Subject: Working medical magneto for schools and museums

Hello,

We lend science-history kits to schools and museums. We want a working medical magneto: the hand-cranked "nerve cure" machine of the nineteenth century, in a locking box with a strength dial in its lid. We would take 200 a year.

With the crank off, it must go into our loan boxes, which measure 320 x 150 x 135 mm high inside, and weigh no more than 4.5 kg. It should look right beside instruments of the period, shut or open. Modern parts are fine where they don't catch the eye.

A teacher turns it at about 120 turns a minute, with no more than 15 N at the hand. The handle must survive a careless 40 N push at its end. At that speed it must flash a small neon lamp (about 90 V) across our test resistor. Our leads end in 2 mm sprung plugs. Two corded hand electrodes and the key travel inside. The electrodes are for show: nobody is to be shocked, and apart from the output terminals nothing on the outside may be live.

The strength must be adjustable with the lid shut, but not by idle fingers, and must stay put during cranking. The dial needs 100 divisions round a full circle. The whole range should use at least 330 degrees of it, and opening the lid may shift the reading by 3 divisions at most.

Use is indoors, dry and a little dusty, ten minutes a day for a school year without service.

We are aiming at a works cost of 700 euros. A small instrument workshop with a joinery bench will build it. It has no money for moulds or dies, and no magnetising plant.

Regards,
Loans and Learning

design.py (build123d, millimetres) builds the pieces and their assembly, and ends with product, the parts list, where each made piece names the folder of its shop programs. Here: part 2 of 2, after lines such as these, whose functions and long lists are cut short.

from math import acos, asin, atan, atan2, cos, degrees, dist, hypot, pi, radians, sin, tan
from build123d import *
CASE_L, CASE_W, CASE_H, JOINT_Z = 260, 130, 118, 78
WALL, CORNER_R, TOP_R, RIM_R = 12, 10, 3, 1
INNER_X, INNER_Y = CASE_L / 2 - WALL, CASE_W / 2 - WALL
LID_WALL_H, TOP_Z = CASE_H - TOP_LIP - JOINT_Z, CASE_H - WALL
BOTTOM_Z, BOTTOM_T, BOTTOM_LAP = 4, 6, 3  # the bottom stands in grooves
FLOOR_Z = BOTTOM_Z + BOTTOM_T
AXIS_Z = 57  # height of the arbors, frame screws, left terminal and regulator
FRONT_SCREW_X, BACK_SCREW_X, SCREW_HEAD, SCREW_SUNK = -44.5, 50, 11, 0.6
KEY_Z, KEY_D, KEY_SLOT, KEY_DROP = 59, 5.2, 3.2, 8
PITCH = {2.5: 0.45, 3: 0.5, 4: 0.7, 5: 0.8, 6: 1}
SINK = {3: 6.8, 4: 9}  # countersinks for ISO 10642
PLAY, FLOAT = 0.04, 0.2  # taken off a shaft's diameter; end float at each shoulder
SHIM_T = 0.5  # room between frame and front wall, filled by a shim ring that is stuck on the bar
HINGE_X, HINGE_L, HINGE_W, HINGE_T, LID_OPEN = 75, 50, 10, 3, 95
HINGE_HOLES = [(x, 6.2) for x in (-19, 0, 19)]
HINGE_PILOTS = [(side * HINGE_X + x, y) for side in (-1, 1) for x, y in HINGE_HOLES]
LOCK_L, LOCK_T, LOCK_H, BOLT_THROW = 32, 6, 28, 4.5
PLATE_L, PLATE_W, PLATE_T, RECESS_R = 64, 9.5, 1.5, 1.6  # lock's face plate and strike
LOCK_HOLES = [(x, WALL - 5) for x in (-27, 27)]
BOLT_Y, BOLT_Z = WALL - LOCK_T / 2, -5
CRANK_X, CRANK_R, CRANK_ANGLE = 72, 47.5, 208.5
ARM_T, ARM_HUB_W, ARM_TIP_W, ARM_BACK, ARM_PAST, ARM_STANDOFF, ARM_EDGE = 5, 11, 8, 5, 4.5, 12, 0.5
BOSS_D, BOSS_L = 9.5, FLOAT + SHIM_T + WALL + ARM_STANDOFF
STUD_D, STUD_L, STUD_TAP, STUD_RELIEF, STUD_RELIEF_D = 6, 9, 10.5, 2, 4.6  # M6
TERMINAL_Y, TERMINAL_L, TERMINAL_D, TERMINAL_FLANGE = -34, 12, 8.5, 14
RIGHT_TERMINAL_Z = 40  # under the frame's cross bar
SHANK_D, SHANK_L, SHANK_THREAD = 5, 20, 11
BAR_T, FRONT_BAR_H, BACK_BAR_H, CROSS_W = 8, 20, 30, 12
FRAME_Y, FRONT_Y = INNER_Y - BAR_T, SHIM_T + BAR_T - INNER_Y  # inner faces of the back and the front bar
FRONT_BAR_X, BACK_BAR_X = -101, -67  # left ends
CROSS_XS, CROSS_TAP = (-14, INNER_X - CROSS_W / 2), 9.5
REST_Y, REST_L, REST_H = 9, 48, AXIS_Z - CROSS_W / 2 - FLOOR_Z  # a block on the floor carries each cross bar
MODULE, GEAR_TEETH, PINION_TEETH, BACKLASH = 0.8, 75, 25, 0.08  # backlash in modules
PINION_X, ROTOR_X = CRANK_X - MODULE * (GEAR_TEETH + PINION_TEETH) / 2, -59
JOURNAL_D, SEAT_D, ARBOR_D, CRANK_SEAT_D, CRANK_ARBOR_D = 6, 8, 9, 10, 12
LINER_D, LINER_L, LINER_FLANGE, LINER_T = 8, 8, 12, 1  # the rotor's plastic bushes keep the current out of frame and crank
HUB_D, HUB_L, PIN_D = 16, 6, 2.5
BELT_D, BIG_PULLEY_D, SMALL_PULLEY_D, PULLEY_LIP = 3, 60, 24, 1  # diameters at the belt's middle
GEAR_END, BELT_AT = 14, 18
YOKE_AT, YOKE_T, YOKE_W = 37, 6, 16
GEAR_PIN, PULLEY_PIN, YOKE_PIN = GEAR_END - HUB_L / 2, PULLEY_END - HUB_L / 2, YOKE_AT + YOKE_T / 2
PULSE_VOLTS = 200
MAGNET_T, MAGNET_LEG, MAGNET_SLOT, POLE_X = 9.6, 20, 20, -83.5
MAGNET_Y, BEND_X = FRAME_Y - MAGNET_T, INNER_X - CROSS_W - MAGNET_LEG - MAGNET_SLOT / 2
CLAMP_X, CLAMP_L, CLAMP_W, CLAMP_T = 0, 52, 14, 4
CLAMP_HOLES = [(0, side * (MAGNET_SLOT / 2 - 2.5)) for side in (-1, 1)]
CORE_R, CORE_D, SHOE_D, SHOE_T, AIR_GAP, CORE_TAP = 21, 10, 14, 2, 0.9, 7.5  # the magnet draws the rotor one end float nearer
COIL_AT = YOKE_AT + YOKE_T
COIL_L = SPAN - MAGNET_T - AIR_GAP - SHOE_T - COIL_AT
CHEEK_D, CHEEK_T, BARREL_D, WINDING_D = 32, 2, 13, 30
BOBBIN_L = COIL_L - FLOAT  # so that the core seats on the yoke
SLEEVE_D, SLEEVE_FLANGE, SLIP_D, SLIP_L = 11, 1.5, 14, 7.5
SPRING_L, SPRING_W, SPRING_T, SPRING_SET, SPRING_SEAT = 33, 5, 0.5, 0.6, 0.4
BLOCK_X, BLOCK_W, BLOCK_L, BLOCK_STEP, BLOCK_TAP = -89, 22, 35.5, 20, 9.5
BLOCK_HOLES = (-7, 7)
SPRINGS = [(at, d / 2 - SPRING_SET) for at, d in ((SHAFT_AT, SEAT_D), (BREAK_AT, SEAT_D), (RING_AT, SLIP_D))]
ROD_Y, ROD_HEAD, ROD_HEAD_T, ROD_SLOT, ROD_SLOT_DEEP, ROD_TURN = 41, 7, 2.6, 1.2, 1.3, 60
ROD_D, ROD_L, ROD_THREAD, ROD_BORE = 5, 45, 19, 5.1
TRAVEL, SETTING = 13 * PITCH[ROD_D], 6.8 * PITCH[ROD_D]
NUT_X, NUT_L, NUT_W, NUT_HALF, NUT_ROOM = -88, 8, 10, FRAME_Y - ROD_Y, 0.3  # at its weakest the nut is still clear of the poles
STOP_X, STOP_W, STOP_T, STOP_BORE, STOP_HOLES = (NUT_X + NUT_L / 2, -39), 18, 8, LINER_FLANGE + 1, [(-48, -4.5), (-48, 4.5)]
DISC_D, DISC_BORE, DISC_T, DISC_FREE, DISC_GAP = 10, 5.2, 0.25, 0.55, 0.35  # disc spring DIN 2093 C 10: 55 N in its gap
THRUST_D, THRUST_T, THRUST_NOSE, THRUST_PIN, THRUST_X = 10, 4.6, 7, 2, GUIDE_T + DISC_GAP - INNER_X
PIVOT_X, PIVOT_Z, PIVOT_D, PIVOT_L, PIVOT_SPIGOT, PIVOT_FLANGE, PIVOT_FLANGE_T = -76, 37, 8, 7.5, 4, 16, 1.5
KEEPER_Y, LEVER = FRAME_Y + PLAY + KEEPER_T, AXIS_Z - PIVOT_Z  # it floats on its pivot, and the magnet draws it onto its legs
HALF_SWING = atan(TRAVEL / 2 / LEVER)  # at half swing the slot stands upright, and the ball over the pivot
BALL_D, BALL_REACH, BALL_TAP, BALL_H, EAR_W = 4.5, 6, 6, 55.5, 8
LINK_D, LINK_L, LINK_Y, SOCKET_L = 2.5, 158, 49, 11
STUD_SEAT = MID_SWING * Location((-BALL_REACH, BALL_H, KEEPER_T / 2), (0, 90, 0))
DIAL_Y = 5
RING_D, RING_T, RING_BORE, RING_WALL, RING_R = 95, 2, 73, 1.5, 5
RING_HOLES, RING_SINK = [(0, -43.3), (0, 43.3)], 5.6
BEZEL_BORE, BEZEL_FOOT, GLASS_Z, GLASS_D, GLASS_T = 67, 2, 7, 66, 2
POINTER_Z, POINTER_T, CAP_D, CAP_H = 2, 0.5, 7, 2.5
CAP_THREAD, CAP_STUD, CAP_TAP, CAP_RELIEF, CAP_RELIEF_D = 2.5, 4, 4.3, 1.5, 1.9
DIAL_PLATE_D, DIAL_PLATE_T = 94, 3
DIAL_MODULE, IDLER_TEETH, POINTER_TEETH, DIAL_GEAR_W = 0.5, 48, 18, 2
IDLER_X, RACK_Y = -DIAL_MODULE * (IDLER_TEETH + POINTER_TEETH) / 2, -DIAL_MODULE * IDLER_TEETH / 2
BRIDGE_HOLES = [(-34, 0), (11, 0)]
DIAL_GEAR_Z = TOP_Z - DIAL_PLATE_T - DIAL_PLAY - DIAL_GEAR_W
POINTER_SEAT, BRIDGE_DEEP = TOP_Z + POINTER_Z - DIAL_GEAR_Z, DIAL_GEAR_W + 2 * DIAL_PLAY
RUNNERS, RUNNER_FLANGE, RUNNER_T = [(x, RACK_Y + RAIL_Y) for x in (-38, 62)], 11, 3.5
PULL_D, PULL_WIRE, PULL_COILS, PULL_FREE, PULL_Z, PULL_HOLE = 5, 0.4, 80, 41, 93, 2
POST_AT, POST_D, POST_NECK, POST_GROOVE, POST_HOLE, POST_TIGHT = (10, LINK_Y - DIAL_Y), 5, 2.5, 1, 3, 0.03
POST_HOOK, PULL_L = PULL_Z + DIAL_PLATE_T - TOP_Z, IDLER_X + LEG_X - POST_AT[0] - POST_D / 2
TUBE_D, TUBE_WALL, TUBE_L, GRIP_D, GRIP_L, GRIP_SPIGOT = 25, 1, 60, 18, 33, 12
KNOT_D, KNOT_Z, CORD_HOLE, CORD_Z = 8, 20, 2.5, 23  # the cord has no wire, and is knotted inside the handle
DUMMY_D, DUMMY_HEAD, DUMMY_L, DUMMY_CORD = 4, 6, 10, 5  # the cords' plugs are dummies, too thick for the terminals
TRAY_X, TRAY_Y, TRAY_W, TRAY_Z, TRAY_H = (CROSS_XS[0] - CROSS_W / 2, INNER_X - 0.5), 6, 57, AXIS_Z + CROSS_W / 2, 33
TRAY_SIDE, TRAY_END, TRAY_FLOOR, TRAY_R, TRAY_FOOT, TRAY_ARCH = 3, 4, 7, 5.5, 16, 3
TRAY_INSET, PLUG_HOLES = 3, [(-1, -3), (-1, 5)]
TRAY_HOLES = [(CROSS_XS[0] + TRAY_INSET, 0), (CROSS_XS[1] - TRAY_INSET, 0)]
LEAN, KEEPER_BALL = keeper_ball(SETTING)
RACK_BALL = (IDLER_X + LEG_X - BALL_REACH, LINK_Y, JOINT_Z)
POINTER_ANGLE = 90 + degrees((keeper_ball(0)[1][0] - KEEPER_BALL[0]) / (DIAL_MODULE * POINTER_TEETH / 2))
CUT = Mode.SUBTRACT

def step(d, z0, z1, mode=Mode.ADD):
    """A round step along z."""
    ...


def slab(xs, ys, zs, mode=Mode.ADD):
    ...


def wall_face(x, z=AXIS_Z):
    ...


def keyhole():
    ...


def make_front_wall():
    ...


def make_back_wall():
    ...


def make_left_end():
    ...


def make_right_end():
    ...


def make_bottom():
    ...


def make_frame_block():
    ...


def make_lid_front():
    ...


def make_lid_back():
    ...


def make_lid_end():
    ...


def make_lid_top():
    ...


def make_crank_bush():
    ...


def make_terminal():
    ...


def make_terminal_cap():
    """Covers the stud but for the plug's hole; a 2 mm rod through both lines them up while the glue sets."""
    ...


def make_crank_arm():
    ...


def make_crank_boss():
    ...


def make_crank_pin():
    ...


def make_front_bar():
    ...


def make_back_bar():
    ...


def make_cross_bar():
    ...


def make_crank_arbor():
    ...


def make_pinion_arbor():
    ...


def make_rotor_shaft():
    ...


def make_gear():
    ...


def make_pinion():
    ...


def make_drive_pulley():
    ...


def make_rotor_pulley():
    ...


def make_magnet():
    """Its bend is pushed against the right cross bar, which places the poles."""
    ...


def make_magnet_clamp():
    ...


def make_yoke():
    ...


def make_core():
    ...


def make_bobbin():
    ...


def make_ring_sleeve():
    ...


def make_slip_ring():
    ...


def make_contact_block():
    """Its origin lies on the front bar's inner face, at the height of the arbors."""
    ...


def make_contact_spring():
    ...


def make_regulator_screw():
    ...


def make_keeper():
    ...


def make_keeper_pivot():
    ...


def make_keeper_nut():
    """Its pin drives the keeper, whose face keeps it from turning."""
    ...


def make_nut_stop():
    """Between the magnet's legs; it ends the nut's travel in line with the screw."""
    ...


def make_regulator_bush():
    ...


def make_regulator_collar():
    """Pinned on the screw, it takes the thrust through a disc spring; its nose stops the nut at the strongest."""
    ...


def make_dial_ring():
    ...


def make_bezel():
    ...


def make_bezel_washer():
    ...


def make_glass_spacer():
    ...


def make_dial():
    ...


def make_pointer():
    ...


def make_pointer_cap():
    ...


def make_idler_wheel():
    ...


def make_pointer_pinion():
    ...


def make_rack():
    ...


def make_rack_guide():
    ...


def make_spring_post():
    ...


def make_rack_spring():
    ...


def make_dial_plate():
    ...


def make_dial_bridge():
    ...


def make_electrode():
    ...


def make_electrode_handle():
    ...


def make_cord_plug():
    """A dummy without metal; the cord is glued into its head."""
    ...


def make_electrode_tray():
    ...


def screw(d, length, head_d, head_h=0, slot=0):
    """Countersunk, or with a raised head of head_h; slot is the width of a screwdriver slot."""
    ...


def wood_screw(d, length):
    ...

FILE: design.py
def nut(d, flats, height):
    with BuildPart() as piece:
        with BuildSketch():
            RegularPolygon(flats / 2, 6, major_radius=False)
            Circle(d / 2, mode=CUT)
        extrude(amount=height)
    return piece.part


def tube(d, bore, length):
    with BuildPart() as piece:
        step(d, 0, length)
        if bore:
            Hole(bore / 2)
    return piece.part


TAG_T, SMALL_TAG_EYE, LARGE_TAG_EYE = 0.3, 10.5, 13


def solder_tag(hole, ring, eye, wide):
    with BuildPart() as tag:
        with BuildSketch():
            with Locations((eye / 2, 0)):
                SlotCenterToCenter(eye, wide)
            Circle(ring / 2)
            Circle(hole / 2, mode=CUT)
            with Locations((eye, 0)):
                Circle(0.75, mode=CUT)
        extrude(amount=TAG_T)
    return tag.part


def spring_pin(d, length):
    """Across its hub, along x."""
    with BuildPart() as pin:
        step(d, -length / 2, length / 2)
        chamfer(pin.edges().filter_by(GeomType.CIRCLE), d / 5, d / 10)
        Hole(0.3 * d)
        slab((-0.15, 0.15), (-d, 0), (-length, length), CUT)
    return Rot(0, 90, 0) * pin.part


def make_friction_washer():
    with BuildPart() as disc:
        with BuildSketch(Plane.XZ):
            Polygon((DISC_D / 2, 0), (DISC_D / 2, DISC_T), (DISC_BORE / 2, DISC_FREE), (DISC_BORE / 2, DISC_FREE - DISC_T), align=None)
        revolve()
    return disc.part


def make_rotor_bush():
    with BuildPart() as bush:
        step(LINER_FLANGE, 0, LINER_T)
        step(LINER_D, 0, LINER_T - LINER_L)
        Hole(JOURNAL_D / 2)
    return bush.part


def make_belt():
    r1, r2, apart = SMALL_PULLEY_D / 2, BIG_PULLEY_D / 2, PINION_X - ROTOR_X
    a = asin((r1 - r2) / apart)
    top1, top2 = (r1 * sin(a), r1 * cos(a)), (apart + r2 * sin(a), r2 * cos(a))
    with BuildPart() as belt:
        with BuildLine() as middle:
            Line(top1, top2)
            ThreePointArc(top2, (apart + r2, 0), (top2[0], -top2[1]))
            Line((top2[0], -top2[1]), (top1[0], -top1[1]))
            ThreePointArc((top1[0], -top1[1]), (-r1, 0), top1)
        with BuildSketch(Plane(origin=(*top1, 0), z_dir=(cos(a), -sin(a), 0))):
            Circle(BELT_D / 2)
        sweep(path=middle.wire())
    return belt.part


def hinge_leaf(lid):
    """Drawn open at its stop, with the pin along y; the slope behind the pin is the stop."""
    pitch, heel, knuckle, pin = HINGE_L / 5, HINGE_T / tan(radians(LID_OPEN / 2)), 4.8, 2.4
    with BuildPart() as leaf:
        with BuildSketch(Plane.XZ):
            Polygon((-HINGE_W, 0), (heel, 0), (0, HINGE_T), (-HINGE_W, HINGE_T), align=None)
        extrude(amount=HINGE_L / 2, both=True)
        fillet(leaf.edges().filter_by(Axis.Z).group_by(Axis.X)[0], 1)
        for k in range(5):
            with Locations(Location((0, (k - 2) * pitch, HINGE_T), (90, 0, 0))):
                if k % 2 == lid:
                    Cylinder(knuckle / 2, pitch - 0.1)
                else:
                    Cylinder(knuckle / 2 + 0.1, pitch, mode=CUT)
        with Locations(*[(-across, along, HINGE_T) for along, across in HINGE_HOLES]):
            CounterSinkHole(1.4, 2.7, counter_sink_angle=90)
        with Locations(Location((0, 0, HINGE_T), (90, 0, 0))):
            Cylinder(pin / 2 + 0.03 * lid, HINGE_L, mode=CUT if lid else Mode.ADD)
    return mirror(leaf.part, Plane((0, 0, HINGE_T), z_dir=(HINGE_T, 0, heel))) if lid else leaf.part


def lock_plate():
    with BuildPart() as plate:
        with BuildSketch():
            with Locations((0, WALL - PLATE_W / 2)):
                RectangleRounded(PLATE_L, PLATE_W, 1)
        extrude(amount=-PLATE_T)
        with Locations(*LOCK_HOLES):
            CounterSinkHole(1.4, 2.5, counter_sink_angle=90)
    return plate.part


def make_lock_case():
    with BuildPart() as lock:
        add(lock_plate())
        slab((-LOCK_L / 2, LOCK_L / 2), (WALL - LOCK_T, WALL), (-LOCK_H, 0))
        with Locations((0, BOLT_Y, 0)):
            Box(3, 4.6, 18, mode=CUT)  # takes the strike's link
        slab((-14, BOLT_THROW - 2), (BOLT_Y - 0.8, BOLT_Y + 0.8), (BOLT_Z - 1.05, BOLT_Z + 1.05), CUT)
        with BuildSketch(Plane(wall_face(0, KEY_Z - JOINT_Z)).offset(LOCK_T - WALL)):
            add(keyhole())
            Circle(1, mode=CUT)  # pin for the key's pipe
        extrude(amount=1 - LOCK_T, mode=CUT)
    return lock.part


def make_lock_bolt():
    with BuildPart() as bolt:
        slab((-14, -2), (BOLT_Y - 0.75, BOLT_Y + 0.75), (BOLT_Z - 1, BOLT_Z + 1))
    return bolt.part


def make_strike():
    with BuildPart() as strike:
        add(mirror(lock_plate(), Plane.XY, mode=Mode.PRIVATE))
        slab((-1, 1), (BOLT_Y - 1.8, BOLT_Y + 1.8), (BOLT_Z - 3, 0))
        with Locations((0, BOLT_Y, BOLT_Z)):
            Box(2, 2, 2.4, mode=CUT)
    return strike.part


def make_key():
    with BuildPart() as key:
        with BuildSketch():
            Circle(8)
            Circle(5, mode=CUT)
            with Locations((31, 3.5)):
                Rectangle(4, 7)
        extrude(amount=1.5, both=True)
        with Locations(Rot(0, 90, 0)):
            step(3, 7, 33)
            step(2.1, 26, 33, CUT)
    return key.part


def make_ball_stud():
    """The ball's centre is the origin, and the stud points to -z."""
    with BuildPart() as stud:
        Sphere(BALL_D / 2)
        step(2, 0, -BALL_REACH)
        step(5, 1.5 - BALL_REACH, -BALL_REACH)
        step(LINK_D, -BALL_REACH, -BALL_REACH - 5)
    return stud.part


def make_ball_socket():
    with BuildPart() as socket:
        step(6, -0.9, SOCKET_L)
        Sphere(BALL_D / 2 + 0.03, mode=CUT)
        step(LINK_D, 3.5, SOCKET_L, CUT)
    return socket.part


def make_link_rod():
    with BuildPart() as rod:
        step(LINK_D, 0, -LINK_L)
    return rod.part


def facing(way, x, y, z=AXIS_Z):
    """A place whose z axis points that way."""
    turn = {"front": (90, 0, 0), "back": (-90, 0, 0), "left": (0, -90, 0), "right": (0, 90, 0), "down": (180, 0, 0)}
    return Location((x, y, z), turn[way])


if __name__ == "__main__":
    front, back = Pos(0, -CASE_W / 2, 0), Location((0, CASE_W / 2, 0), (0, 0, 180))
    left, right = Location((-CASE_L / 2, 0, 0), (0, 0, -90)), Location((CASE_L / 2, 0, 0), (0, 0, 90))
    lid = Pos(0, 0, JOINT_Z)
    hinges = [Location((x, CASE_W / 2, JOINT_Z), (0, 0, 90)) for x in (-HINGE_X, HINGE_X)]

    crank_axis, pinion_axis = facing("back", CRANK_X, FRONT_Y), facing("back", PINION_X, FRONT_Y)
    rotor_axis = facing("back", ROTOR_X, FRONT_Y) * Rot(0, 0, 90)
    coils = [rotor_axis * Pos(0, y, COIL_AT) for y in (-CORE_R, CORE_R)]
    crank = facing("front", CRANK_X, FRONT_Y - BAR_T + FLOAT) * Rot(0, 0, CRANK_ANGLE)
    block = Pos(BLOCK_X, FRONT_Y, AXIS_Z)
    springs = [block * Pos(0, y, z) for y, z in SPRINGS]
    clamp = facing("front", CLAMP_X, MAGNET_Y)
    terminals = [facing("right", -INNER_X, TERMINAL_Y), facing("left", INNER_X, TERMINAL_Y, RIGHT_TERMINAL_Z)]
    collar, stop = facing("right", THRUST_X, ROD_Y) * Rot(0, 0, -ROD_TURN), facing("front", 0, FRAME_Y)

    keeper = facing("front", PIVOT_X, KEEPER_Y, PIVOT_Z) * Rot(0, 0, LEAN)
    link_way = (Vector(RACK_BALL) - Vector(KEEPER_BALL)).normalized()
    link_ends = [Plane(KEEPER_BALL, z_dir=link_way).location, Plane(RACK_BALL, z_dir=-link_way).location]
    link_spare = (dist(KEEPER_BALL, RACK_BALL) - LINK_L) / 2
    dial, dial_gears = Pos(0, DIAL_Y, TOP_Z), Pos(0, DIAL_Y, DIAL_GEAR_Z)
    pointer = dial * Location((0, 0, POINTER_Z), (0, 0, POINTER_ANGLE))
    guides = [dial * facing("down", *at, -DIAL_PLATE_T) for at in RUNNERS]
    pull = facing("right", POST_AT[0] + POST_D / 2, LINK_Y, PULL_Z)
    tray, stow = Pos(0, TRAY_Y, TRAY_Z), Pos(0, TRAY_Y, TRAY_Z + TRAY_FLOOR)
    grips = [stow * facing("right", TRAY_X[1] - TRAY_END - TRAY_R - TUBE_L - GRIP_L, side * (TUBE_D / 2 + 0.2), TUBE_D / 2) for side in (-1, 1)]
    plugs = [stow * Pos(*at) for at in PLUG_HOLES]

    lid_end, cross_bar, stud, pin = make_lid_end(), make_cross_bar(), make_terminal(), spring_pin(PIN_D, HUB_D)
    core, bobbin, spring, ball_stud, ball_socket = make_core(), make_bobbin(), make_contact_spring(), make_ball_stud(), make_ball_socket()
    small_tag, large_tag = solder_tag(3.2, 5.5, SMALL_TAG_EYE, 3), solder_tag(5.3, 8.5, LARGE_TAG_EYE, 4)
    fitting_screw, frame_screw = wood_screw(2.5, 16), screw(6, 20, SCREW_HEAD, slot=1.6)

    assembly = Compound(children=[
        front * make_front_wall(),  # Front wall
        back * make_back_wall(),  # Back wall
        left * make_left_end(),  # Left end
        right * make_right_end(),  # Right end
        Pos(0, 0, BOTTOM_Z) * make_bottom(),  # Bottom
        *[Pos(x, REST_Y, FLOOR_Z) * make_frame_block() for x in CROSS_XS],  # Frame block
        lid * front * make_lid_front(),  # Lid front
        lid * back * make_lid_back(),  # Lid back
        *[lid * side * lid_end for side in (left, right)],  # Lid end
        Pos(0, 0, TOP_Z) * make_lid_top(),  # Lid top
        *[at * Pos(0, 0, -HINGE_T) * hinge_leaf(lid=False) for at in hinges],  # Hinge box leaf
        *[at * Rot(0, -LID_OPEN, 0) * Pos(0, 0, -HINGE_T) * hinge_leaf(lid=True) for at in hinges],  # Hinge lid leaf
        *[lid * back * Pos(*at) * fitting_screw for at in HINGE_PILOTS],  # Box hinge screw
        *[lid * back * facing("down", *at, 0) * fitting_screw for at in HINGE_PILOTS],  # Lid hinge screw
        lid * front * make_lock_case(),  # Lock case
        lid * front * make_lock_bolt(),  # Lock bolt
        lid * front * make_strike(),  # Strike
        *[lid * front * Pos(*at) * fitting_screw for at in LOCK_HOLES],  # Lock screw
        *[lid * front * facing("down", *at, 0) * fitting_screw for at in LOCK_HOLES],  # Strike screw
        stow * Location((8, -16, 1.5), (0, 0, 90)) * make_key(),  # Key
        facing("front", CRANK_X, -CASE_W / 2) * make_crank_bush(),  # Crank bush
        facing("left", -CASE_L / 2, TERMINAL_Y) * stud,  # Terminal-1
        facing("right", CASE_L / 2, TERMINAL_Y, RIGHT_TERMINAL_Z) * stud,  # Terminal-2
        *[at * make_terminal_cap() for at in (facing("left", -CASE_L / 2, TERMINAL_Y), facing("right", CASE_L / 2, TERMINAL_Y, RIGHT_TERMINAL_Z))],  # Terminal cap
        *[at * tube(10, 5.3, 1) for at in terminals],  # Terminal washer
        *[at * Location((0, 0, 1), (0, 0, 180)) * large_tag for at in terminals],  # Large tag
        *[at * Pos(0, 0, 1 + TAG_T) * nut(SHANK_D, 8, 4.7) for at in terminals],  # Terminal nut
        facing("front", FRONT_SCREW_X, SCREW_SUNK - CASE_W / 2) * Rot(0, 0, 50) * frame_screw,  # Frame screw-1
        facing("back", BACK_SCREW_X, CASE_W / 2 - SCREW_SUNK) * frame_screw,  # Frame screw-2
        facing("back", FRONT_SCREW_X, -INNER_Y) * tube(12, 6.06, SHIM_T),  # Frame shim
        facing("front", 0, FRONT_Y) * make_front_bar(),  # Front bar
        facing("back", 0, FRAME_Y) * make_back_bar(),  # Back bar
        *[facing("back", x, FRONT_Y) * Rot(0, 0, turn) * cross_bar for x, turn in zip(CROSS_XS, (-90, 90))],  # Cross bar
        *[facing(way, x, y) * screw(4, 16, SINK[4]) for way, y in (("back", INNER_Y), ("front", FRONT_Y - BAR_T)) for x in CROSS_XS],  # Bar screw
        *[facing(way, ROTOR_X, y) * make_rotor_bush() for way, y in (("front", FRAME_Y), ("back", FRONT_Y))],  # Rotor bush
        crank_axis * make_crank_arbor(),  # Crank arbor
        crank_axis * make_gear(),  # Gear
        crank * make_crank_boss(),  # Crank boss
        crank * Pos(0, 0, BOSS_L) * make_crank_arm(),  # Crank arm
        crank * Pos(CRANK_R, 0, BOSS_L + ARM_T) * make_crank_pin(),  # Crank pin
        pinion_axis * make_pinion_arbor(),  # Pinion arbor
        pinion_axis * make_pinion(),  # Pinion
        pinion_axis * make_drive_pulley(),  # Drive pulley
        facing("back", ROTOR_X, FRONT_Y + BELT_AT) * make_belt(),  # Belt
        rotor_axis * make_rotor_shaft(),  # Rotor shaft
        rotor_axis * make_rotor_pulley(),  # Rotor pulley
        rotor_axis * make_ring_sleeve(),  # Ring sleeve
        rotor_axis * Pos(0, 0, YOKE_AT - SLEEVE_FLANGE - SLIP_L) * make_slip_ring(),  # Slip ring
        rotor_axis * Pos(0, 0, YOKE_AT) * make_yoke(),  # Yoke
        *[axis * Pos(0, 0, GEAR_PIN) * pin for axis in (crank_axis, pinion_axis)],  # Spring pin
        *[axis * Pos(0, 0, PULLEY_PIN) * pin for axis in (pinion_axis, rotor_axis)],  # Spring pin
        rotor_axis * Pos(0, 0, YOKE_PIN) * pin,  # Spring pin
        *[at * core for at in coils],  # Core
        *[at * bobbin for at in coils],  # Bobbin
        *[at * Pos(0, 0, CHEEK_T) * tube(WINDING_D, BARREL_D, BOBBIN_L - 2 * CHEEK_T) for at in coils],  # Winding
        *[at * Pos(0, 0, CHEEK_T) * tube(WINDING_D + 1.6, WINDING_D, BOBBIN_L - 2 * CHEEK_T) for at in coils],  # Coil cover
        *[at * facing("down", 0, 0, -YOKE_T) * screw(4, 12, SINK[4]) for at in coils],  # Core screw
        facing("back", POLE_X, MAGNET_Y) * make_magnet(),  # Magnet
        clamp * make_magnet_clamp(),  # Magnet clamp
        *[clamp * Pos(*at, CLAMP_T) * screw(4, 20, 8, 3.1) for at in CLAMP_HOLES],  # Clamp screw
        block * make_contact_block(),  # Contact block
        *[facing("front", BLOCK_X + x, FRONT_Y - BAR_T) * screw(3, 16, 6.7) for x in BLOCK_HOLES],  # Block screw
        *[at * spring for at in springs],  # Contact spring
        *[at * Location((0, 0, SPRING_T), (0, 0, 180)) * small_tag for at in springs],  # Small tag
        *[at * Pos(0, 0, SPRING_T + TAG_T) * screw(3, 8, 5.6, 2.4) for at in springs],  # Contact screw
        facing("right", -INNER_X, ROD_Y) * make_regulator_bush(),  # Regulator bush
        facing("left", -CASE_L / 2, ROD_Y) * Rot(0, 0, ROD_TURN) * make_regulator_screw(),  # Regulator screw
        collar * Pos(0, 0, -DISC_GAP) * make_friction_washer(),  # Friction washer
        collar * make_regulator_collar(),  # Regulator collar
        collar * Pos(0, 0, THRUST_T / 2) * spring_pin(THRUST_PIN, THRUST_D),  # Collar pin
        facing("back", NUT_X - SETTING, ROD_Y) * make_keeper_nut(),  # Keeper nut
        stop * make_nut_stop(),  # Nut stop
        *[stop * Pos(*at, STOP_T) * screw(3, 12, 6.7) for at in STOP_HOLES],  # Stop screw
        keeper * make_keeper(),  # Keeper
        facing("front", PIVOT_X, INNER_Y, PIVOT_Z) * make_keeper_pivot(),  # Keeper pivot
        facing("back", PIVOT_X, CASE_W / 2, PIVOT_Z) * screw(4, 16, SINK[4]),  # Pivot screw
        keeper * STUD_SEAT * Pos(0, 0, BALL_REACH) * ball_stud,  # Ball stud-1
        facing("left", *RACK_BALL) * ball_stud,  # Ball stud-2
        *[at * ball_socket for at in link_ends],  # Ball socket
        link_ends[0] * Location((0, 0, link_spare + LINK_L)) * make_link_rod(),  # Link rod
        *[at * Pos(0, 0, SOCKET_L) * nut(LINK_D, 5, 2) for at in link_ends],  # Link nut
        facing("right", *RACK_BALL) * Pos(0, 0, BALL_REACH + DIAL_GEAR_W) * nut(LINK_D, 5, 2),  # Stud nut
        dial_gears * Pos(IDLER_X, RACK_Y) * make_rack(),  # Rack
        *[at * make_rack_guide() for at in guides],  # Rack guide
        *[at * Pos(0, 0, BRIDGE_DEEP + RUNNER_T) * screw(3, 8, 5.6, 2.4) for at in guides],  # Guide screw
        dial * Pos(*POST_AT, -DIAL_PLATE_T) * make_spring_post(),  # Spring post
        pull * make_rack_spring(),  # Rack spring
        dial_gears * Pos(IDLER_X, 0) * make_idler_wheel(),  # Idler wheel
        dial_gears * Rot(0, 0, 180 / POINTER_TEETH) * make_pointer_pinion(),  # Pointer pinion
        dial * make_dial_plate(),  # Dial plate
        dial * Pos(0, 0, -DIAL_PLATE_T) * make_dial_bridge(),  # Dial bridge
        *[dial * Pos(*at) * screw(3, 8, 6.7) for at in BRIDGE_HOLES],  # Bridge screw
        dial * make_dial(),  # Dial
        pointer * make_pointer(),  # Pointer
        pointer * Pos(0, 0, POINTER_T) * make_pointer_cap(),  # Pointer cap
        dial * make_glass_spacer(),  # Glass spacer
        dial * Pos(0, 0, GLASS_Z) * tube(GLASS_D, 0, GLASS_T),  # Glass
        dial * make_bezel(),  # Bezel
        dial * Pos(0, 0, BEZEL_FOOT) * make_bezel_washer(),  # Bezel washer
        dial * Pos(0, 0, WALL) * make_dial_ring(),  # Dial ring
        *[dial * Location((*at, WALL + RING_T), (0, 0, turn)) * screw(3, 18, RING_SINK, slot=0.8) for at, turn in zip(RING_HOLES, (70, 0))],  # Ring screw
        tray * make_electrode_tray(),  # Electrode tray
        *[stow * Pos(*at) * screw(3, 16, 5.6, 2.4) for at in TRAY_HOLES],  # Tray screw
        *[at * make_electrode_handle() for at in grips],  # Electrode handle
        *[at * Pos(0, 0, GRIP_L) * make_electrode() for at in grips],  # Electrode
        *[at * make_cord_plug() for at in plugs],  # Cord plug
    ])

    def made(material, finish, *names):
        return {name: {"folder": name.lower().replace(" ", "_"), "material": material, "finish": finish} for name in names}

    def unit(bought, material, finish, grams, *threads):
        return {"bought": bought, "material": material, "finish": finish, "grams": grams, "threads": list(threads)}

    def thread(male, d, z0, z1, pitch=None):
        return {"male": male, "d": d, "pitch": pitch or PITCH[d], "from": [0, 0, z0], "to": [0, 0, z1]}

    def copies(*names):
        """A name stands for its first copy, (name, n) for n copies."""
        return [c for name in names for c in ([f"{name[0]}-{k + 1}" for k in range(name[1])] if isinstance(name, tuple) else
                                             [name if name[-1].isdigit() else name + "-1"])]

    def put(way, travel, *names):
        return {"put": copies(*names), "from": way, "travel": travel}

    def start(name):
        return {"put": copies(name)}

    def group(name, way, travel, *steps):
        return [{"group": name, "steps": list(steps)}, {"put": ["@" + name], "from": way, "travel": travel}]

    def joined(how, first, *others):
        return [[*copies(first), other, how] for other in copies(*others)]

    def hinge(name, on, at, axis, **more):
        return {"name": name, "type": "hinge", "on": on, "moves": name, "at": at, "axis": axis, **more}

    def lead(*ends, d=1.2, finish="green fabric"):
        return {"d": d, "finish": finish, "through": [[body, list(place.position), way] for body, place, way in ends]}

    UP, DOWN, FRONT, BACK, LEFT, RIGHT = [0, 0, 1], [0, 0, -1], [0, -1, 0], [0, 1, 0], [-1, 0, 0], [1, 0, 0]
    MAHOGANY, OLD_BRASS, DARK_BRASS = "#8c2c12 varnished mahogany", "#6e5a34 brass", "#4a4034 brass"
    STOP_HINGE, BOX_LOCK, BALL_JOINT = "stop hinge 50, brass, stops at 95 degrees", "half-mortise box lock 64 mm", "in-line ball joint M2.5"
    WEAKEST, STRONGEST = [round(360 * drawn / PITCH[ROD_D]) for drawn in (-SETTING, TRAVEL - SETTING)]
    spring_tags = [at * Pos(-SMALL_TAG_EYE, 0, SPRING_T + TAG_T) for at in springs]
    terminal_tags = [at * Pos(-LARGE_TAG_EYE, 0, 1 + TAG_T) for at in terminals]
    coil_ends = [at * Pos(WINDING_D / 2, 0, CHEEK_T + 1) for at in coils]

    product = {
        "name": "Hand-cranked medical magneto",
        "yearly": 200,
        "pieces": {
            **made("mahogany", MAHOGANY, "Front wall", "Back wall", "Left end", "Right end", "Lid front", "Lid back", "Lid end", "Lid top",
                   "Frame block", "Electrode tray", "Electrode handle"),
            **made("plywood", MAHOGANY, "Bottom"),
            **made("brass C360", "brass", "Front bar", "Back bar", "Cross bar", "Gear", "Pinion", "Drive pulley", "Rotor pulley", "Crank boss",
                   "Crank pin", "Slip ring", "Regulator bush", "Regulator collar", "Keeper nut", "Nut stop", "Keeper pivot", "Idler wheel", "Dial bridge",
                   "Spring post", "Pointer cap"),
            **made("brass C360", OLD_BRASS, "Dial ring", "Bezel", "Terminal", "Regulator screw"),
            **made("brass C360", DARK_BRASS, "Crank bush"),
            **made("brass C260", "brass", "Crank arm", "Magnet clamp", "Rack", "Dial plate", "Electrode"),
            **made("brass C260", "#efe9d6 paint", "Dial"),
            **made("steel DC01", "blackened steel", "Pointer"),
            **made("free-cutting steel 11SMnPb30", "nickel", "Crank arbor", "Pinion arbor", "Rotor shaft"),
            **made("free-cutting steel 11SMnPb30", "blackened steel", "Pointer pinion", "Rack guide"),
            **made("stainless steel 304", "steel", "Rack spring"),
            **made("mild steel S235", "blackened steel", "Core", "Keeper"),
            **made("mild steel S235", "tinned", "Yoke"),
            **made("tool steel O1", "#2f4f86 paint", "Magnet"),
            **made("phosphor bronze", "bronze", "Contact spring"),
            **made("phenolic laminate", "#3a2416 plastic", "Contact block", "Bobbin", "Ring sleeve", "Terminal cap", "Cord plug"),
            **made("acetal (POM)", "#efe9d6 plastic", "Glass spacer"),
            **made("foam", "black foam", "Bezel washer"),
            "Hinge box leaf": unit(STOP_HINGE, "brass", "brass", 14.5),
            "Hinge lid leaf": unit(STOP_HINGE, "brass", "brass", 13.5),
            "Lock case": unit(BOX_LOCK, "brass", "brass", 30),

            "Lock bolt": unit(BOX_LOCK, "steel", "steel", 0.3),
            "Strike": unit("link plate for box lock 64 mm", "brass", "brass", 7),
            "Key": unit("pipe key for box lock", "steel", "steel", 5),
            "Ball stud": unit(BALL_JOINT, "steel", "steel", 1, thread(True, LINK_D, -BALL_REACH, -BALL_REACH - 5)),
            "Ball socket": unit(BALL_JOINT, "brass", "brass", 2, thread(False, LINK_D, 3.5, SOCKET_L)),
            "Belt": unit("round polyurethane belt 3 x 300, stretched 6%", "polyurethane rubber", "#4a3626 rubber", 2.5),
            "Winding": unit("enamelled copper wire 0.2 mm, 3500 turns, 130 ohms", "copper", "copper", 66),
            "Coil cover": unit("velvet ribbon 30 mm", "fabric", "#123a44 fabric", 1),
            "Glass": unit("glass disc 66 x 2", "glass", "clear", 17),
            "Small tag": unit("solder tag M3, straight", "brass, tinned", "tinned", 0.1),
            "Large tag": unit("solder tag M5, straight", "brass, tinned", "tinned", 0.2),

            "Spring pin": unit("slotted spring pin ISO 8752 2.5 x 16, heavy duty, 4.38 kN", "spring steel", "oiled spring steel", 0.4) | {"flexible": True},
            "Collar pin": unit("slotted spring pin ISO 8752 2 x 10, heavy duty, 2.82 kN", "spring steel", "oiled spring steel", 0.15) | {"flexible": True},
            "Friction washer": unit("disc spring DIN 2093 C, 10 x 5.2 x 0.25, 58 N", "spring steel 51CrV4", "phosphated, dark grey", 0.1) | {"flexible": True},
            "Rotor bush": unit("flanged plain bush 6 x 8 x 8, flange 12, plastic", "filled pa6 with solid lubricant", "dark grey plastic", 0.35),
            "Frame shim": unit("shim ring 6 x 12 x 0.5, steel, DIN 988", "steel", "steel", 0.3),
            "Frame screw": unit("slotted countersunk screw DIN 963 M6 x 20", "steel", "blackened steel", 4.5, thread(True, 6, -2.5, -20)),
            "Ring screw": unit("slotted countersunk screw DIN 963 M3 x 18", "brass", DARK_BRASS, 1.1, thread(True, 3, -1.3, -18)),
            **{name: {"bought": "WOOD 2.5x16"} for name in ("Box hinge screw", "Lid hinge screw", "Lock screw", "Strike screw")},
            **{name: {"bought": size} for name, size in {
                "Bar screw": "ISO10642 M4x16", "Core screw": "ISO10642 M4x12", "Pivot screw": "ISO10642 M4x16", "Block screw": "ISO10642 M3x16",
                "Bridge screw": "ISO10642 M3x8", "Clamp screw": "ISO7045 M4x20", "Contact screw": "ISO7045 M3x8", "Guide screw": "ISO7045 M3x8",
                "Terminal nut": "ISO4032 M5", "Stud nut": "ISO4032 M2.5", "Tray screw": "ISO7045 M3x16", "Terminal washer": "ISO7089 M5",
                "Stop screw": "ISO10642 M3x12", "Link rod": f"ROD M2.5x{LINK_L}", "Link nut": "ISO4032 M2.5"}.items()},
        },
        "bodies": {
            "case": copies("Bottom"),
            "lid": copies("Lid front", "Lid back", ("Lid end", 2), "Lid top", ("Hinge lid leaf", 2), ("Lid hinge screw", 6), "Strike", ("Strike screw", 2),
                          "Dial plate", "Dial bridge", ("Bridge screw", 2), "Dial", "Glass spacer", "Glass", "Bezel", "Bezel washer", "Dial ring", ("Ring screw", 2),
                          ("Rack guide", 2), ("Guide screw", 2), "Spring post", "Rack spring"),
            "bolt": copies("Lock bolt"),
            "crank": copies("Crank arbor", "Gear", "Spring pin-1", "Crank boss", "Crank arm", "Crank pin"),
            "pinion": copies("Pinion arbor", "Pinion", "Drive pulley", "Spring pin-2", "Spring pin-3"),
            "rotor": copies("Rotor shaft", "Rotor pulley", "Ring sleeve", "Slip ring", "Yoke", "Spring pin-4", "Spring pin-5",
                            *[(name, 2) for name in ("Core", "Bobbin", "Winding", "Coil cover", "Core screw")]),
            "regulator": copies("Regulator screw", "Regulator collar", "Collar pin"),
            "nut": copies("Keeper nut"),
            "keeper": copies("Keeper", "Ball stud-1"),
            "link": copies("Link rod", ("Ball socket", 2), ("Link nut", 2)),
            "rack": copies("Rack", "Ball stud-2", "Stud nut"),
            "idler": copies("Idler wheel"),
            "pointer": copies("Pointer pinion", "Pointer", "Pointer cap"),
        },
        "joins": [
            *joined("glue", "Front wall", "Left end", "Right end", "Bottom", "Crank bush"),
            *joined("glue", "Back wall", "Left end", "Right end", "Bottom"),
            *joined("glue", "Left end", "Regulator bush"),
            *joined("glue", "Bottom", ("Frame block", 2)),
            *joined("glue", "Front bar", "Frame shim"),
            *joined("press", "Rotor bush-1", "Back bar"),
            *joined("press", "Rotor bush-2", "Front bar"),
            *joined("press", "Spring post", "Dial plate"),
            *joined("glue", "Lid front", ("Lid end", 2)),
            *joined("glue", "Lid back", ("Lid end", 2)),
            *joined("glue", "Lid top", "Lid front", "Lid back", ("Lid end", 2)),
            *joined("glue", "Bezel", "Glass"),
            *joined("glue", "Dial plate", "Dial"),
            *joined("solder", "Crank arm", "Crank boss", "Crank pin"),  # tin-silver
            *joined("glue", "Ring sleeve", "Rotor shaft", "Slip ring"),
            # Hubs and arbors are drilled apart, each in its jig; the spring pins take up what the holes differ by
            *joined("press", "Spring pin-1", "Gear", "Crank arbor"),
            *joined("press", "Spring pin-2", "Pinion", "Pinion arbor"),
            *joined("press", "Spring pin-3", "Drive pulley", "Pinion arbor"),
            *joined("press", "Spring pin-4", "Rotor pulley", "Rotor shaft"),
            *joined("press", "Spring pin-5", "Yoke", "Rotor shaft"),
            *joined("press", "Collar pin", "Regulator collar", "Regulator screw"),
            *[[f"{a}-{k}", f"{b}-{k}", how] for k in (1, 2) for a, b, how in (
                ("Bobbin", "Core", "glue"), ("Winding", "Bobbin", "linked"), ("Coil cover", "Winding", "glue"), ("Electrode", "Electrode handle", "glue"),
                ("Terminal cap", "Terminal", "glue"))],
            *[[copy, "Electrode tray-1", "rests"] for copy in copies("Key", ("Electrode", 2), ("Cord plug", 2))],
            # Thread lock also holds the screws of cores, frame, magnet, stop, contacts, guides and pivot, the ball studs and the terminals
        ],
        "joints": [
            hinge("lid", "case", [-HINGE_X, CASE_W / 2, JOINT_Z], LEFT, range=[0, LID_OPEN], holds_by="hand"),  # open, its weight lies on the stops
            # The key throws the bolt through the lock's own works
            {"name": "bolt", "type": "slide", "on": "case", "moves": "bolt", "at": [0, BOLT_Y - CASE_W / 2, JOINT_Z + BOLT_Z], "axis": RIGHT,
             "range": [0, BOLT_THROW], "holds_by": copies("Lock bolt", "Lock case")},
            hinge("crank", "case", [CRANK_X, 0, AXIS_Z], BACK),
            hinge("pinion", "case", [PINION_X, 0, AXIS_Z], BACK),
            hinge("rotor", "case", [ROTOR_X, 0, AXIS_Z], BACK),
            hinge("regulator", "case", [-INNER_X, ROD_Y, AXIS_Z], RIGHT, holds_by=copies("Friction washer", "Regulator collar"), range=[WEAKEST, STRONGEST],
                  after={"lid": 0}),
            {"name": "nut", "type": "slide", "on": "case", "moves": "nut", "at": [NUT_X - SETTING, ROD_Y, AXIS_Z], "axis": RIGHT},
            hinge("keeper", "case", [PIVOT_X, KEEPER_Y, PIVOT_Z], FRONT),
            {"name": "link", "type": "ball", "on": "keeper", "moves": "link", "at": KEEPER_BALL, "axis": link_way},
            {"name": "rack", "type": "slide", "on": "lid", "moves": "rack", "at": [IDLER_X, DIAL_Y + RACK_Y, DIAL_GEAR_Z + 1], "axis": RIGHT},
            hinge("idler", "lid", [IDLER_X, DIAL_Y, DIAL_GEAR_Z], UP),
            hinge("pointer", "lid", [0, DIAL_Y, DIAL_GEAR_Z], UP),
        ],
        "stops": [
            {"joint": "lid", "at": 0, "between": copies("Lid front", "Front wall")},
            {"joint": "lid", "at": LID_OPEN, "between": copies("Hinge lid leaf", "Hinge box leaf")},
            {"joint": "nut", "at": SETTING, "between": copies("Keeper nut", "Nut stop")},
            {"joint": "nut", "at": SETTING - TRAVEL, "between": copies("Keeper nut", "Regulator collar")},
        ],
        "loops": [
            {"between": ["keeper", "nut"], "type": "slot", "at": [NUT_X - SETTING, KEEPER_BALL[1], AXIS_Z], "axis": FRONT,
             "along": [tan(HALF_SWING - radians(LEAN)), 0, 1]},
            {"between": ["link", "rack"], "type": "ball", "at": RACK_BALL, "axis": RIGHT},
        ],
        "couples": [
            {"follows": "pinion", "drive": "crank", "ratio": -GEAR_TEETH / PINION_TEETH, "between": copies("Pinion", "Gear")},
            {"follows": "rotor", "drive": "pinion", "between": copies("Rotor pulley", "Drive pulley"), "belt": "Belt-1"},
            {"follows": "nut", "drive": "regulator", "ratio": -PITCH[ROD_D] / 360, "between": copies("Keeper nut", "Regulator screw")},
            {"follows": "idler", "drive": "rack", "ratio": degrees(-1 / RACK_Y), "between": copies("Idler wheel", "Rack")},
            {"follows": "pointer", "drive": "idler", "ratio": -IDLER_TEETH / POINTER_TEETH, "between": copies("Pointer pinion", "Idler wheel")},
        ],
        "springs": [{"copy": "Rack spring-1", "from": ["lid", list(pull.position)], "to": ["rack", list((pull * Pos(0, 0, PULL_L)).position)]}],
        # The springs are bent to suit at assembly, so that the second one clears the flats
        "bends": [["Contact spring-1", "Rotor shaft-1"], ["Contact spring-2", "Rotor shaft-1"], ["Contact spring-3", "Slip ring-1"]],
        "cables": [
            # The coils are in series, from the yoke and shaft to the slip ring; their ends are sleeved and tied to the yoke
            lead(("rotor", rotor_axis * Pos(YOKE_W / 2, -9, YOKE_AT + 3), DOWN), ("rotor", coil_ends[0], BACK), d=0.6, finish="copper"),
            lead(("rotor", coils[0] * Pos(-WINDING_D / 2, 0, COIL_L / 2), LEFT), ("rotor", coils[1] * Pos(-WINDING_D / 2, 0, COIL_L / 2), LEFT), d=0.6, finish="copper"),
            lead(("rotor", coil_ends[1], FRONT), ("rotor", rotor_axis * Pos(YOKE_W / 2 + 1, 6, YOKE_PIN), FRONT),
                 ("rotor", rotor_axis * Pos(SLIP_D / 2, 0, YOKE_AT - SLEEVE_FLANGE - 0.6), UP), d=0.6, finish="copper"),
            # Shaft spring to the right terminal, tacked along the floor's front edge; frame, crank and dial carry no current
            lead(("case", spring_tags[0], LEFT), ("case", Pos(FRONT_BAR_X - 6, FRONT_Y, AXIS_Z - 15), DOWN),
                 *[("case", Pos(x, 1 - INNER_Y, FLOOR_Z + 1), RIGHT) for x in (BLOCK_X, BEND_X + 15)],
                 ("case", terminal_tags[1], UP)),
            # Break spring to ring spring, and on to the left terminal
            lead(("case", spring_tags[1], UP), ("case", spring_tags[2], DOWN)),
            lead(("case", spring_tags[2], LEFT), ("case", terminal_tags[0], LEFT)),
            # The electrodes' cords are plain fabric, from the knot to the dummy plug
            *[lead(("case", grip * Pos(KNOT_D / 2, 0, CORD_Z), UP),
                   ("case", grip * Pos(-KNOT_D / 2, 0, CORD_Z), UP), ("case", grip * Pos(-GRIP_D / 2 - 2, 0, CORD_Z - 4), LEFT),
                   *[("case", plug * Pos(0, 0, z), DOWN) for z in (DUMMY_L + 1, DUMMY_CORD)], d=2) for grip, plug in zip(grips, plugs)],
        ],
        "order": [
            start("Back wall"), put(FRONT, 20, "Bottom"), put(FRONT, 125, "Left end", "Right end"), put(FRONT, 20, "Front wall"),
            put(UP, 75, ("Frame block", 2)), put(FRONT, 20, "Crank bush"), put(RIGHT, 20, "Regulator bush"),
            put(UP, 35, "Lock case", "Lock bolt"), put(UP, 20, ("Lock screw", 2)),
            put(UP, 10, ("Hinge box leaf", 2)), put(UP, 20, ("Box hinge screw", 6)),
            *[s for k, inward, outward in ((1, RIGHT, LEFT), (2, LEFT, RIGHT)) for s in (
                put(outward, 25, f"Terminal-{k}"), *[put(inward, 12, f"{name}-{k}") for name in ("Terminal washer", "Large tag", "Terminal nut")],
                put(outward, 15, f"Terminal cap-{k}"))],
            put(FRONT, 12, "Keeper pivot"), put(BACK, 25, "Pivot screw"), put(FRONT, 15, "Keeper"), put(FRONT, 12, "Keeper nut"),
            put(UP, 30, "Friction washer"), put(UP, 30, "Regulator collar"), put(LEFT, 50, "Regulator screw"),
            put([0, sin(radians(ROD_TURN)), cos(radians(ROD_TURN))], 15, "Collar pin"),
            # The magnet is magnetised on the finished movement, in a coil round its bend, and goes in with the keeper half drawn
            *group("movement", UP, 75,
                   start("Back bar"), put(FRONT, 10, "Rotor bush-1"), put(FRONT, 25, ("Cross bar", 2)), put(BACK, 20, ("Bar screw", 2)),
                   put(FRONT, 95, "Magnet"), put(FRONT, 10, "Magnet clamp"), put(FRONT, 25, ("Clamp screw", 2)),
                   put(FRONT, 15, "Nut stop"), put(FRONT, 15, ("Stop screw", 2)),
                   *group("rotor", FRONT, 25,
                          start("Yoke"),
                          *[s for k in (1, 2) for s in group(f"coil {k}", BACK, 10, start(f"Bobbin-{k}"), {"put": [f"Winding-{k}"], "in_place": "wound"},
                                                             {"put": [f"Coil cover-{k}"], "in_place": "wound"}, put(BACK, 40, f"Core-{k}"))],
                          put(FRONT, 15, ("Core screw", 2)), put(BACK, 90, "Rotor shaft"), put(UP, 20, "Spring pin-5"),
                          *group("slip ring", FRONT, 50, start("Ring sleeve"), put(FRONT, 12, "Slip ring")),
                          put(FRONT, 40, "Rotor pulley"), put(UP, 25, "Spring pin-4")),
                   *group("second arbor", FRONT, 25, start("Pinion arbor"), put(FRONT, 40, "Drive pulley"), put(RIGHT, 25, "Spring pin-3"),
                          put(FRONT, 25, "Pinion"), put(RIGHT, 25, "Spring pin-2")),
                   {"put": ["Belt-1"], "in_place": "threaded"},  # over the pinion and both pulleys, before the gear closes the way
                   *group("first arbor", FRONT, 25, start("Crank arbor"), put(FRONT, 25, "Gear"), put(RIGHT, 25, "Spring pin-1")),
                   *group("front bar", FRONT, 12, start("Front bar"), put(BACK, 10, "Rotor bush-2"), put(FRONT, 5, "Frame shim")),
                   put(FRONT, 20, "Bar screw-3", "Bar screw-4"),
                   put(UP, 25, "Contact block"), put(FRONT, 20, ("Block screw", 2)),
                   put(UP, 10, ("Contact spring", 3)), put(UP, 10, ("Small tag", 3)), put(UP, 12, ("Contact screw", 3))),
            put(FRONT, 25, "Frame screw-1"), put(BACK, 25, "Frame screw-2"), put(UP, 35, "Electrode tray"), put(UP, 45, ("Tray screw", 2)),
            *group("link", list((keeper * STUD_SEAT).z_axis.direction), 8,
                   start("Link rod"), put(-link_way, 12, "Link nut-1"), put(link_way, 12, "Link nut-2"),
                   put(-link_way, 12, "Ball socket-1", "Ball stud-1"),
                   put(link_way, 12, "Ball socket-2", "Ball stud-2"), put(RIGHT, 8, "Stud nut")),
            put(UP, 30, "Key"), put(UP, 40, ("Cord plug", 2)),
            *[s for k in (1, 2) for s in group(f"electrode {k}", UP, 30, start(f"Electrode handle-{k}"), put(RIGHT, 15, f"Electrode-{k}"))],
            # Each hinge comes pinned: it is screwed to the lid, then to the box with the lid open, and the stud nut is tightened last
            *group("lid", UP, 45,
                   start("Lid back"), put(FRONT, 10, ("Lid end", 2)), put(FRONT, 10, "Lid front"), put(UP, 12, "Lid top"),
                   put(DOWN, 10, "Strike", ("Hinge lid leaf", 2)), put(DOWN, 20, ("Strike screw", 2), ("Lid hinge screw", 6)),
                   *group("dial", DOWN, 45,
                          start("Dial bridge"), put(UP, 30, "Rack"), put(UP, 10, "Idler wheel"), put(UP, 10, "Pointer pinion"),
                          *group("plate", UP, 15, start("Dial plate"), put(DOWN, 5, "Spring post")), put(UP, 12, ("Bridge screw", 2)),
                          put(DOWN, 8, ("Rack guide", 2)), put(DOWN, 12, ("Guide screw", 2)), put(DOWN, 25, "Rack spring"),
                          put(UP, 10, "Dial"), put(UP, 5, "Pointer"), put(UP, 8, "Pointer cap"), put(UP, 10, "Glass spacer"),
                          *group("bezel", UP, 15, start("Bezel"), put(DOWN, 12, "Glass"))),
                   put(UP, 15, "Bezel washer"), put(UP, 15, "Dial ring"), put(UP, 25, ("Ring screw", 2))),
            *group("crank", FRONT, 30, start("Crank arm"), put(BACK, 8, "Crank boss"), put(FRONT, 8, "Crank pin")),
        ],
        "show": [
            {"move": {"regulator": WEAKEST, "lid": 0}, "seconds": 0.8},
            {"move": {"regulator": STRONGEST, "crank": 720, "lid": 0}, "seconds": 2, "steady": True},
            {"move": {"lid": LID_OPEN}, "seconds": 0.8},
            {"move": {"crank": 1440}, "seconds": 2.2, "steady": True},
            {"move": {"lid": 0, "regulator": 0}, "seconds": 0.8},
        ],
        "spec": {"size": [None, None, CASE_H + RING_T], "volts": PULSE_VOLTS,
                 "work": [{"drive": "regulator", "by": "hand", "out": "pointer", "travel": 330}],
                 "loads": [{"joint": "crank", "newtons": 40}, {"on": "Crank pin-1", "newtons": 50, "way": DOWN}, {"joint": "regulator", "newton_metres": 0.5}]},
    }
    for name, male, d, z0, z1 in (("Crank boss", True, STUD_D, -STUD_RELIEF, -STUD_L), ("Crank arbor", False, STUD_D, FLOAT - BAR_T, FLOAT - BAR_T + STUD_TAP),
                                  ("Pointer cap", True, CAP_THREAD, -CAP_RELIEF, -CAP_STUD), ("Pointer pinion", False, CAP_THREAD, POINTER_SEAT, POINTER_SEAT - CAP_TAP),
                                  ("Terminal", True, SHANK_D, SHANK_THREAD - SHANK_L, -SHANK_L), ("Regulator screw", True, ROD_D, ROD_THREAD - ROD_L, -ROD_L)):
        product["pieces"][name]["threads"] = [thread(male, d, z0, z1)]
    product["pieces"]["Keeper nut"]["threads"] = [thread(False, ROD_D, 0, 0) | {"from": [-NUT_L / 2, 0, 0], "to": [NUT_L / 2, 0, 0]}]
    product["pieces"]["Contact spring"]["flexible"] = True
